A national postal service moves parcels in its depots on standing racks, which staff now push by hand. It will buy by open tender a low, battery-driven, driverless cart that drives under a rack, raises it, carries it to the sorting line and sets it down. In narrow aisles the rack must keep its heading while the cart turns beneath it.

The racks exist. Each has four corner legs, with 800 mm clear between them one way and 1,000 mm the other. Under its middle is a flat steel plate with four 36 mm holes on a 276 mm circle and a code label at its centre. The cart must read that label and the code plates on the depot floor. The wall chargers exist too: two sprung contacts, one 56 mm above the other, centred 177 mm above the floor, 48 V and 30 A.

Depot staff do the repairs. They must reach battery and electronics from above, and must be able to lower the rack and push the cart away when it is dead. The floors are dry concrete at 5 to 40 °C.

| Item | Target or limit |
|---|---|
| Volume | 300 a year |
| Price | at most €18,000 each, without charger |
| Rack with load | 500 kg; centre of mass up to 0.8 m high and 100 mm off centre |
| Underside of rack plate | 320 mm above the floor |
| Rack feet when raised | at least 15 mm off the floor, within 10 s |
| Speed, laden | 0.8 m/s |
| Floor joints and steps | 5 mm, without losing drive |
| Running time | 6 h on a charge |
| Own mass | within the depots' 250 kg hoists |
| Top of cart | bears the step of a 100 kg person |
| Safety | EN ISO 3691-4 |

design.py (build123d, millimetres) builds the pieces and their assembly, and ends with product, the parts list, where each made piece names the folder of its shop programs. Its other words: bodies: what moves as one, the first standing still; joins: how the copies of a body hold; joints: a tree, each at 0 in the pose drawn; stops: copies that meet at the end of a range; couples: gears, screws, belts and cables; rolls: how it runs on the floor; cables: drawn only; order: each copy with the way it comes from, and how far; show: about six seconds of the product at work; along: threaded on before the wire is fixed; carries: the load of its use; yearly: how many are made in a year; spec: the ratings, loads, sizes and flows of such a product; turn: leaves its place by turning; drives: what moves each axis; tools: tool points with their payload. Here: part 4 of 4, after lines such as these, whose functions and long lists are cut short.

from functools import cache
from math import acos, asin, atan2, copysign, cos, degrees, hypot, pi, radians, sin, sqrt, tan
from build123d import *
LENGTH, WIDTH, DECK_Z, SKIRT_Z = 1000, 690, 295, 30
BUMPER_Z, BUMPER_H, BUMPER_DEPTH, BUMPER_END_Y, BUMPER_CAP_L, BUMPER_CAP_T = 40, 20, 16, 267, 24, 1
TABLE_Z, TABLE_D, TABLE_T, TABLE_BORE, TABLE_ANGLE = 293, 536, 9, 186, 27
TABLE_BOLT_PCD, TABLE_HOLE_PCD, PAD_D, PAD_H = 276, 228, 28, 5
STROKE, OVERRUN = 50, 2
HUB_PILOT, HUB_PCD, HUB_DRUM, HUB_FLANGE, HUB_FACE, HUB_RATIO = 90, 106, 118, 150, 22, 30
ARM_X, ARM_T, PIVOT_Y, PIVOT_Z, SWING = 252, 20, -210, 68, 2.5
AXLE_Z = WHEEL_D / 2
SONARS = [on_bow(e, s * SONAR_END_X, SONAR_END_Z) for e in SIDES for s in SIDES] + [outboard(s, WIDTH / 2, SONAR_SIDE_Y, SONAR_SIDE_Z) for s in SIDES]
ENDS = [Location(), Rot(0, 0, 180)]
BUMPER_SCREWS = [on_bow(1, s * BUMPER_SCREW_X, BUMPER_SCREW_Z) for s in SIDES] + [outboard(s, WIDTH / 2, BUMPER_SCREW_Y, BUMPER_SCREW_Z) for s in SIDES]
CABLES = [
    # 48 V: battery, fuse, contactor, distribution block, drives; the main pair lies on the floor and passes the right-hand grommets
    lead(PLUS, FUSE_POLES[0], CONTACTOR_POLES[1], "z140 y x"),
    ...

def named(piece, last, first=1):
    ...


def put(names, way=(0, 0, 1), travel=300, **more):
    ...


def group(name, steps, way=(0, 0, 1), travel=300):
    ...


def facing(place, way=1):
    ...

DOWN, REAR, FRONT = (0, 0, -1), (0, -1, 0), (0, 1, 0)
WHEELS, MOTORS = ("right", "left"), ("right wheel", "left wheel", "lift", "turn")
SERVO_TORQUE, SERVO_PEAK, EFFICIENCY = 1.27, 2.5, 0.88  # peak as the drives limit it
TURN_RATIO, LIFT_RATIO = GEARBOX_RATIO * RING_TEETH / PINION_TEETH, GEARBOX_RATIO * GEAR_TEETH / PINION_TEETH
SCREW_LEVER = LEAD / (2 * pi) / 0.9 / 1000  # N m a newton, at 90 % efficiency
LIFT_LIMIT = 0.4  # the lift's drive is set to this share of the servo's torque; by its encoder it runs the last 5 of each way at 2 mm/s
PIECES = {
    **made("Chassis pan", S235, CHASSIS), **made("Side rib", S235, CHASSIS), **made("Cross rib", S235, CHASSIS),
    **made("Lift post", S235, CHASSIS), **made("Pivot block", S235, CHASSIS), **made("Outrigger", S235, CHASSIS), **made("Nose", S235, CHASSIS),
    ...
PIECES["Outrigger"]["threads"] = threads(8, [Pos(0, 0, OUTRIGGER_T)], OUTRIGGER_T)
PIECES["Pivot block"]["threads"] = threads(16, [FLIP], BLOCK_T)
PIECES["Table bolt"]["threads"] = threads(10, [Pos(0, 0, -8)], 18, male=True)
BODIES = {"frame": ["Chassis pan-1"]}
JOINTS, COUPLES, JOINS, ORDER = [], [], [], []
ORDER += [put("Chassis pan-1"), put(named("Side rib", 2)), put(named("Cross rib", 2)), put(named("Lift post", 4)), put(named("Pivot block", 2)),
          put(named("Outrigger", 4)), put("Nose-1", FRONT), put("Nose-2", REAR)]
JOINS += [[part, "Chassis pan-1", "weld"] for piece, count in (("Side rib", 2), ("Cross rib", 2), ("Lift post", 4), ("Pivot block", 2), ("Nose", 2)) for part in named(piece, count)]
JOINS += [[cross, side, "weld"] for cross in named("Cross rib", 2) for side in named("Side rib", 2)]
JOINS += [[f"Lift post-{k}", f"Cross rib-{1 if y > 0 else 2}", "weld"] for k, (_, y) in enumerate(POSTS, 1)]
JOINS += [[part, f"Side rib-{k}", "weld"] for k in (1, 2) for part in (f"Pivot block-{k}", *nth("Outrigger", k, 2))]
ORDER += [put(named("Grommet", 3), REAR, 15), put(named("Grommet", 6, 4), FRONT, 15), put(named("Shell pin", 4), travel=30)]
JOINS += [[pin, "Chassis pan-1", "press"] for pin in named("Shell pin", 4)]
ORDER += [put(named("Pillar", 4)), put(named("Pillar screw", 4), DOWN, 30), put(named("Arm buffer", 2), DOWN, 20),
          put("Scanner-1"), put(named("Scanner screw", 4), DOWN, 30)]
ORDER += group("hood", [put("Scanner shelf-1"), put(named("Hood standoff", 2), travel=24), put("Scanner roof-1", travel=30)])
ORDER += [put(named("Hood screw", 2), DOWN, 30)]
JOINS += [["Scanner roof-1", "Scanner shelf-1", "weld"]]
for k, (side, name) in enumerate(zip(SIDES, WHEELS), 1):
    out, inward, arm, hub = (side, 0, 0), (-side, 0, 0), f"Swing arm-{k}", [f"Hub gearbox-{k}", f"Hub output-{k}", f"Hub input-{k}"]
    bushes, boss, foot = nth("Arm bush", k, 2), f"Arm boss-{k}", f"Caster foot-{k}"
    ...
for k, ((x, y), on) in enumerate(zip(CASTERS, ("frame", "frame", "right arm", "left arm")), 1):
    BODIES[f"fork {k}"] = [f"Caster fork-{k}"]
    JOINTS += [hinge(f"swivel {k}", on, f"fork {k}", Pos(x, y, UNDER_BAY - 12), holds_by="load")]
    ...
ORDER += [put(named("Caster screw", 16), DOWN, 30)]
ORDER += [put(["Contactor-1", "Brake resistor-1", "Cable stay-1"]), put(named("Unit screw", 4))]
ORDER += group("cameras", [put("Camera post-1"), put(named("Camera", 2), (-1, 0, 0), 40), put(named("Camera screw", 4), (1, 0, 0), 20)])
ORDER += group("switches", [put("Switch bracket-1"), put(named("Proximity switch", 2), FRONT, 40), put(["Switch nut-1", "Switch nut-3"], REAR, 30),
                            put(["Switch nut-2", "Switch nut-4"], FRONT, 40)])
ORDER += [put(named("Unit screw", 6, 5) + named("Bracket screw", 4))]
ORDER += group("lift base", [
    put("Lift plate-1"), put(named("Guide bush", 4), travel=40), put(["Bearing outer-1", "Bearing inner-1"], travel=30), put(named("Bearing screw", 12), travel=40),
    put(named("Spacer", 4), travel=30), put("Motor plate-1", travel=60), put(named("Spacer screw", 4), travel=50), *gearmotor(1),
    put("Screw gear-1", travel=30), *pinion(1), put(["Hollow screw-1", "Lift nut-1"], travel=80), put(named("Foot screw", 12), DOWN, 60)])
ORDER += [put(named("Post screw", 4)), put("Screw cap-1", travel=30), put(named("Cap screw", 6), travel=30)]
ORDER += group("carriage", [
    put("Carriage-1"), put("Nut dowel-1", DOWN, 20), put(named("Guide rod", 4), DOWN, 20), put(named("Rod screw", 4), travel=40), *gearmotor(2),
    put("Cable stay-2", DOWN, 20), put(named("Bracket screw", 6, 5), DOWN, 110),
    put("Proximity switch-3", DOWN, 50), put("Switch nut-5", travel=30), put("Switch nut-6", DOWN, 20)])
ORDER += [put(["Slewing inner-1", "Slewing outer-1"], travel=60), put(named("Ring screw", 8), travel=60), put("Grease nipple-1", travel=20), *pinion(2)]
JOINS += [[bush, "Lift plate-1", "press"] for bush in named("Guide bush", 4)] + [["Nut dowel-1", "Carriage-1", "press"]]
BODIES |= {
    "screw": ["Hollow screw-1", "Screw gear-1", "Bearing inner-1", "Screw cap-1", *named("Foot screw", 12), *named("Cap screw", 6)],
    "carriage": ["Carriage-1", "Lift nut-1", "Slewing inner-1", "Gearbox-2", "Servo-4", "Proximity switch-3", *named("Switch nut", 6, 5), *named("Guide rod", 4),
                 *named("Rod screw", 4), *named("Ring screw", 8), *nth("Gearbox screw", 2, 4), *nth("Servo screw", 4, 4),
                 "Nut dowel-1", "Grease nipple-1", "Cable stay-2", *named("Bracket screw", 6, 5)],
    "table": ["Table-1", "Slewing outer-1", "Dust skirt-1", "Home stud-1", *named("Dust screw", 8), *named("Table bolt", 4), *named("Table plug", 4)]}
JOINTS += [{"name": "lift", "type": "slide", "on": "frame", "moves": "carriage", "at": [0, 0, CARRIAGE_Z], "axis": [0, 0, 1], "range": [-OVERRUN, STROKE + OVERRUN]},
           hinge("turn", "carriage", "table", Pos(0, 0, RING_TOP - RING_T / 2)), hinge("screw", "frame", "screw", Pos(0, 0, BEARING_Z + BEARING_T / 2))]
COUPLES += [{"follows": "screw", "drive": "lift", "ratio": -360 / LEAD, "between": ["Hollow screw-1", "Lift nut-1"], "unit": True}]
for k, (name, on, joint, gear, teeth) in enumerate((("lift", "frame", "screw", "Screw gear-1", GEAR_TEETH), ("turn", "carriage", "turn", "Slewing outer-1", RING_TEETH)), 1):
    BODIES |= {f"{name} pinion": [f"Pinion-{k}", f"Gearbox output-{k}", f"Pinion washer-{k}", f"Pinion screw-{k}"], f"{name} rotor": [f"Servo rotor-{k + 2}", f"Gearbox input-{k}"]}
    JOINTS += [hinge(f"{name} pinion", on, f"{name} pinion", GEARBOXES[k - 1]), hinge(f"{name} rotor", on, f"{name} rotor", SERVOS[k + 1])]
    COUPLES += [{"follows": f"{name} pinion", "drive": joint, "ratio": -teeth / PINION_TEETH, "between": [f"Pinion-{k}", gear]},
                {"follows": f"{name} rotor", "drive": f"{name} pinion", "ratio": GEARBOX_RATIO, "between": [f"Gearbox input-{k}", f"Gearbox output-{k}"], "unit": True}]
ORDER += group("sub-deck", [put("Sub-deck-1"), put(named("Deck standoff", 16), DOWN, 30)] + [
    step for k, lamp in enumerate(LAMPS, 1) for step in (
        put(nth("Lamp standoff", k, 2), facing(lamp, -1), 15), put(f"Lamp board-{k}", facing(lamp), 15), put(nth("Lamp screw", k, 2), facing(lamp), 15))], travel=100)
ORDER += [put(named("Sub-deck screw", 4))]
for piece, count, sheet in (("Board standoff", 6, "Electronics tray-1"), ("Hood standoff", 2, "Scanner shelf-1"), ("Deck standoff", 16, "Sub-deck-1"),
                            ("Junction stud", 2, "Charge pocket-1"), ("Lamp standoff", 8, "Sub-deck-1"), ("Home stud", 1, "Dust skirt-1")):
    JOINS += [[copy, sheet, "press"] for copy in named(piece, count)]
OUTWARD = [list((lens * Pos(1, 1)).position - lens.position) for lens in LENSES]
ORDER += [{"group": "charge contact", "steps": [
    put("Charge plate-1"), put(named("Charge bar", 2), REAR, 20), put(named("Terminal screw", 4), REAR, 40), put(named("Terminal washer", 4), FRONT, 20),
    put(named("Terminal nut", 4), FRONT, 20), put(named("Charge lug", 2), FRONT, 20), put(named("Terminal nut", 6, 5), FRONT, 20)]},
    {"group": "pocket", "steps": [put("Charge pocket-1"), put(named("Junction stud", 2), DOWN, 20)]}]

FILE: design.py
ORDER += group("shell", [
    put("Shell skirt-1"), put(named("Skirt rail", 2), DOWN, 20), *[put(f"Lens frame-{k}", [-v for v in way], 30) for k, way in enumerate(OUTWARD, 1)],
    put("Recess wall-1", FRONT, 60), put("Rear panel-1", FRONT, 60), put("@pocket", FRONT, 60), put("Shell top-1", travel=30),
    *[put(f"Lens-{k}", way, 30) for k, way in enumerate(OUTWARD, 1)],
    put("@charge contact", REAR, 100), put(named("Charge plate screw", 2), FRONT, 40), put("Aerial cover-1", FRONT, 40), put("Radio-1", FRONT, 40), put(named("Radio screw", 4), REAR, 40),
    put([*named("Release button", 2), "Rescue socket-1"], (-1, 0, 0), 30), put(named("Switch nut", 9, 7), (1, 0, 0), 25),
    {"put": ["Junction box-1"], "path": [[0, 0, 15], [0, 150, 0], [0, 0, 100]]}, put(named("Junction nut", 2), travel=15),
    put("Stop collar-1", REAR, 40), put(["Stop button-1", "Stop mushroom-1"], REAR, 80), put(["Start button-1", "Start cap-1"], REAR, 80), put("Sounder-1", REAR, 60),
    put(named("Panel nut", 3), FRONT, 50),
    *[step for k, at in enumerate(SONARS, 1) for step in (put(f"Sonar-{k}", facing(at), 30), put(f"Sonar nut-{k}", facing(at, -1), 30))],
    put("Sonar plug-1", (-1, 0, 0), 15), put("Sonar plug-2", (1, 0, 0), 15), put(named("Rail grommet", 4), DOWN, 10),
    put("Lead sleeve-1", (-1, 0, 0), 10), put("Lead sleeve-2", (1, 0, 0), 10), put("Bumper-1", FRONT), put("Bumper-2", REAR),
    *[put(f"Bumper screw-{k}", facing(at, -1), 40) for k, at in enumerate([b * p for b in ENDS for p in BUMPER_SCREWS], 1)]])
JOINS += [[a, b, "weld"] for a, b in (("Shell top-1", "Shell skirt-1"), ("Recess wall-1", "Shell skirt-1"), ("Rear panel-1", "Recess wall-1"), ("Charge pocket-1", "Rear panel-1"))]
JOINS += [join for k in range(1, 5) for join in ([f"Lens frame-{k}", "Shell skirt-1", "weld"], [f"Lens-{k}", f"Lens frame-{k}", "glue"])]
JOINS += [[rail, "Shell skirt-1", "weld"] for rail in named("Skirt rail", 2)] + [[sleeve, "Shell skirt-1", "press"] for sleeve in named("Lead sleeve", 2)]
ORDER += group("table", [put("Dust skirt-1"), put("Home stud-1", travel=15), put("Table-1", travel=30), put(named("Dust screw", 8), DOWN, 70)], travel=90)
ORDER += [put(named("Table bolt", 4), travel=40), put(named("Table plug", 4), travel=20)]

# Board, drives, computer and battery go in and out one by one from above, with only the deck cover and a strap off; their plugs and all fuses lie in the hatches
ORDER += group("electronics", [put("Electronics tray-1"), put(named("Board standoff", 6), REAR, 20), put("Control board-1", FRONT, 120), put(named("Board screw", 6), FRONT, 20)])
ORDER += [put("Distribution block-1"), put(named("Tray screw", 4)), put([*named("Servo drive", 4), "Converter-1", "Safety relay-1", "Computer-1"]), put(named("Rack screw", 14))]
ORDER += group("battery", [put("Battery-1"), put("Main fuse-1", REAR, 20), put(named("Fuse screw", 2), REAR, 40)])
ORDER += [put(named("Battery screw", 4)), put(named("Deck strap", 2), travel=40), put("Deck cover-1", travel=30), put(named("Deck screw", 18), travel=30)]

GEARING = {"right wheel": HUB_RATIO, "left wheel": HUB_RATIO, "lift": LIFT_LIMIT * LIFT_RATIO / SCREW_LEVER, "turn": TURN_RATIO}
SPEEDS = {"right wheel": round(degrees(800 / AXLE_Z)), "left wheel": round(degrees(800 / AXLE_Z)), "lift": 10, "turn": 45}
PAYLOAD = 500

product = {
    "name": "Low-profile jacking AGV, 500 kg",
    "yearly": 300,
    "pieces": PIECES,
    "bodies": BODIES,
    "joins": JOINS,
    "joints": JOINTS,
    "couples": COUPLES,
    "stops": [{"joint": f"{name} suspension", "at": at, "between": [f"Swing arm-{k}", stop]}
              for k, name in enumerate(WHEELS, 1) for at, stop in ((SWING, "Chassis pan-1"), (-SWING, f"Arm buffer-{k}"))]
             + [{"joint": "lift", "at": at, "between": ["Lift nut-1", stop]} for at, stop in ((-OVERRUN, "Screw gear-1"), (STROKE + OVERRUN, "Screw cap-1"))],
    "rolls": {"along": [0, 1, 0], "wheels": [[f"{name} wheel", f"Tyre-{k}"] for k, name in enumerate(WHEELS, 1)] + [[f"caster {k}", f"Caster wheel-{k}"] for k in range(1, 9)]},
    "drives": [{"joint": joint, "by": [f"Servo-{k}", f"Servo rotor-{k}"], "rated": int(SERVO_TORQUE * EFFICIENCY * GEARING[joint]),
                "peak": int(SERVO_PEAK * EFFICIENCY * GEARING[joint]), "speed": SPEEDS[joint], "brake": True} for k, joint in enumerate(MOTORS, 1)],
    "tools": [{"on": "Table-1", "at": [0, 0, TABLE_Z], "payload_kg": PAYLOAD}],
    "carries": [{"on": ["Table-1"], "newtons": round(PAYLOAD * 9.81)}],

    # Rails: battery 48 V 30 Ah through a 60 A fuse. Behind the contactor, 48 V 60 A on 16 mm2, then a 25 A fuse and 2.5 mm2 for each of the four
    #   drives (15 A, 30 A peak; a servo draws 21 A at its peak, for 3 s), and the same for the brake resistor, which takes a stop's 220 J (17 A for
    #   under a second) when the battery can't; its own cut-out opens if it stays on. From the fuse's tap, ahead of the contactor, 48 V 5 A for the converter,
    #   which gives 24 V 5 A to control board (0.6 A), computer (1 A with cameras and radio) and safety relay (2.4 A with scanner, contactor coil,
    #   the drives' logic and the four brakes). The start button's second contact switches the battery on, and off when it is held.
    #   The board makes 5 V 1 A and 3.3 V 0.1 A. The charge bars feed the battery's switched port with 30 A on 6 mm2, and are dead until the charger is found.
    # Motors: turn, left wheel, lift and right wheel each have a drive, with a MOTOR cable (4 x 1.5 mm2 and the 24 V brake pair, screened) and an
    #   ENCODER cable. The drives take their commands, and the 24 V for logic and brakes, over the CHAIN from the safety relay.
    # Speed: each wheel's encoder is looped through its drive to the safety relay, which so knows speed and direction by itself, on two channels.
    #   From them it selects the scanner's field over two pairs of lines; a wheel over its limit stops the cart, whatever the board commands.
    #   Forward to 0.8 m/s: 0.7 m from the bumper (0.1 s and the ramp take 0.44 m), behind a 1.5 m warning field that slows the cart.
    #   Forward to 0.3 m/s: 0.25 m (0.08 m), wider on the inside of a left or a right bend. At a creep the field is muted, for racks, walls and charger.
    #   Creep, the only speed allowed while a wheel runs backward: 0.06 m/s at the bumper's fastest point, which is 6 degrees a second on the spot.
    #   The laden cart then stops in 5.8 mm (70 ms, then 1.1 m/s2 on the brakes alone); the strip gives 9 mm, and switches in the first 2.
    # Stop: on the scanner's two outputs the relay asks for a ramp stop. The motors brake at 0.9 m/s2; at standstill it drops the two enable channels
    #   and the brakes close. The contactor stays in, and 2 s after the field is clear the cart sounds and goes on by itself. The stop button takes the
    #   same ramp; a bumper, or a ramp that isn't kept, closes the brakes at once. These three also drop the contactor, and wait for the start button.
    #   So the brakes slip only in an emergency; each is tried against its motor at every start. With one bumper pressed, a reset allows a creep, and
    #   only in the direction, read from the encoders, that leads away from it.
    # Release: two hold-to-run buttons in the charging pocket put 24 V straight on the brakes' release inputs, past relay, board and the drives' logic:
    #   the lower one for the wheels, the upper one for the lift. Let go, the brake closes. Their break contacts hold the relay in a stop, and a drive
    #   that isn't enabled has its motor on 4.7 ohm: 500 kg sink at 2 mm/s, and the laden cart runs down 5 % at 0.4 m/s at most.
    #   With the battery flat, the tap blown or the converter dead, any 24 V 1 A pack in the rescue socket feeds the buttons; its plug parts them from
    #   the cart's 24 V. The rack is then lowered on its legs, and the cart pushed out from under it.
    # Sensors: low, high and home switch go to the board's inputs on SIGNAL cables, and six sonars through the junction box and a TRUNK; the gyroscope is
    #   a chip on the board; the battery is on CAN; scanner, both cameras and radio go to the computer on ETHERNET cables. The board switches four lamps and the sounder. There is no fan.
    "cables": CABLES,
    "order": ORDER,
    "show": [{"move": {"roll": 500}, "seconds": 1.5}, {"light": True, "seconds": 0.5}, {"move": {"lift": STROKE}, "seconds": 2},
             {"move": {"turn": 180}, "seconds": 2}, {"move": {"roll": 0}, "seconds": 1.5}, {"move": {"lift": 0}, "seconds": 1.5}],
    "spec": {"size": [WIDTH + 2 * (BUMPER_DEPTH + BUMPER_CAP_T), LENGTH + 2 * BUMPER_DEPTH, TABLE_Z + PAD_H], "grams": 200000, "volts": 48, "watts": 220, "run_hours": 6},
}
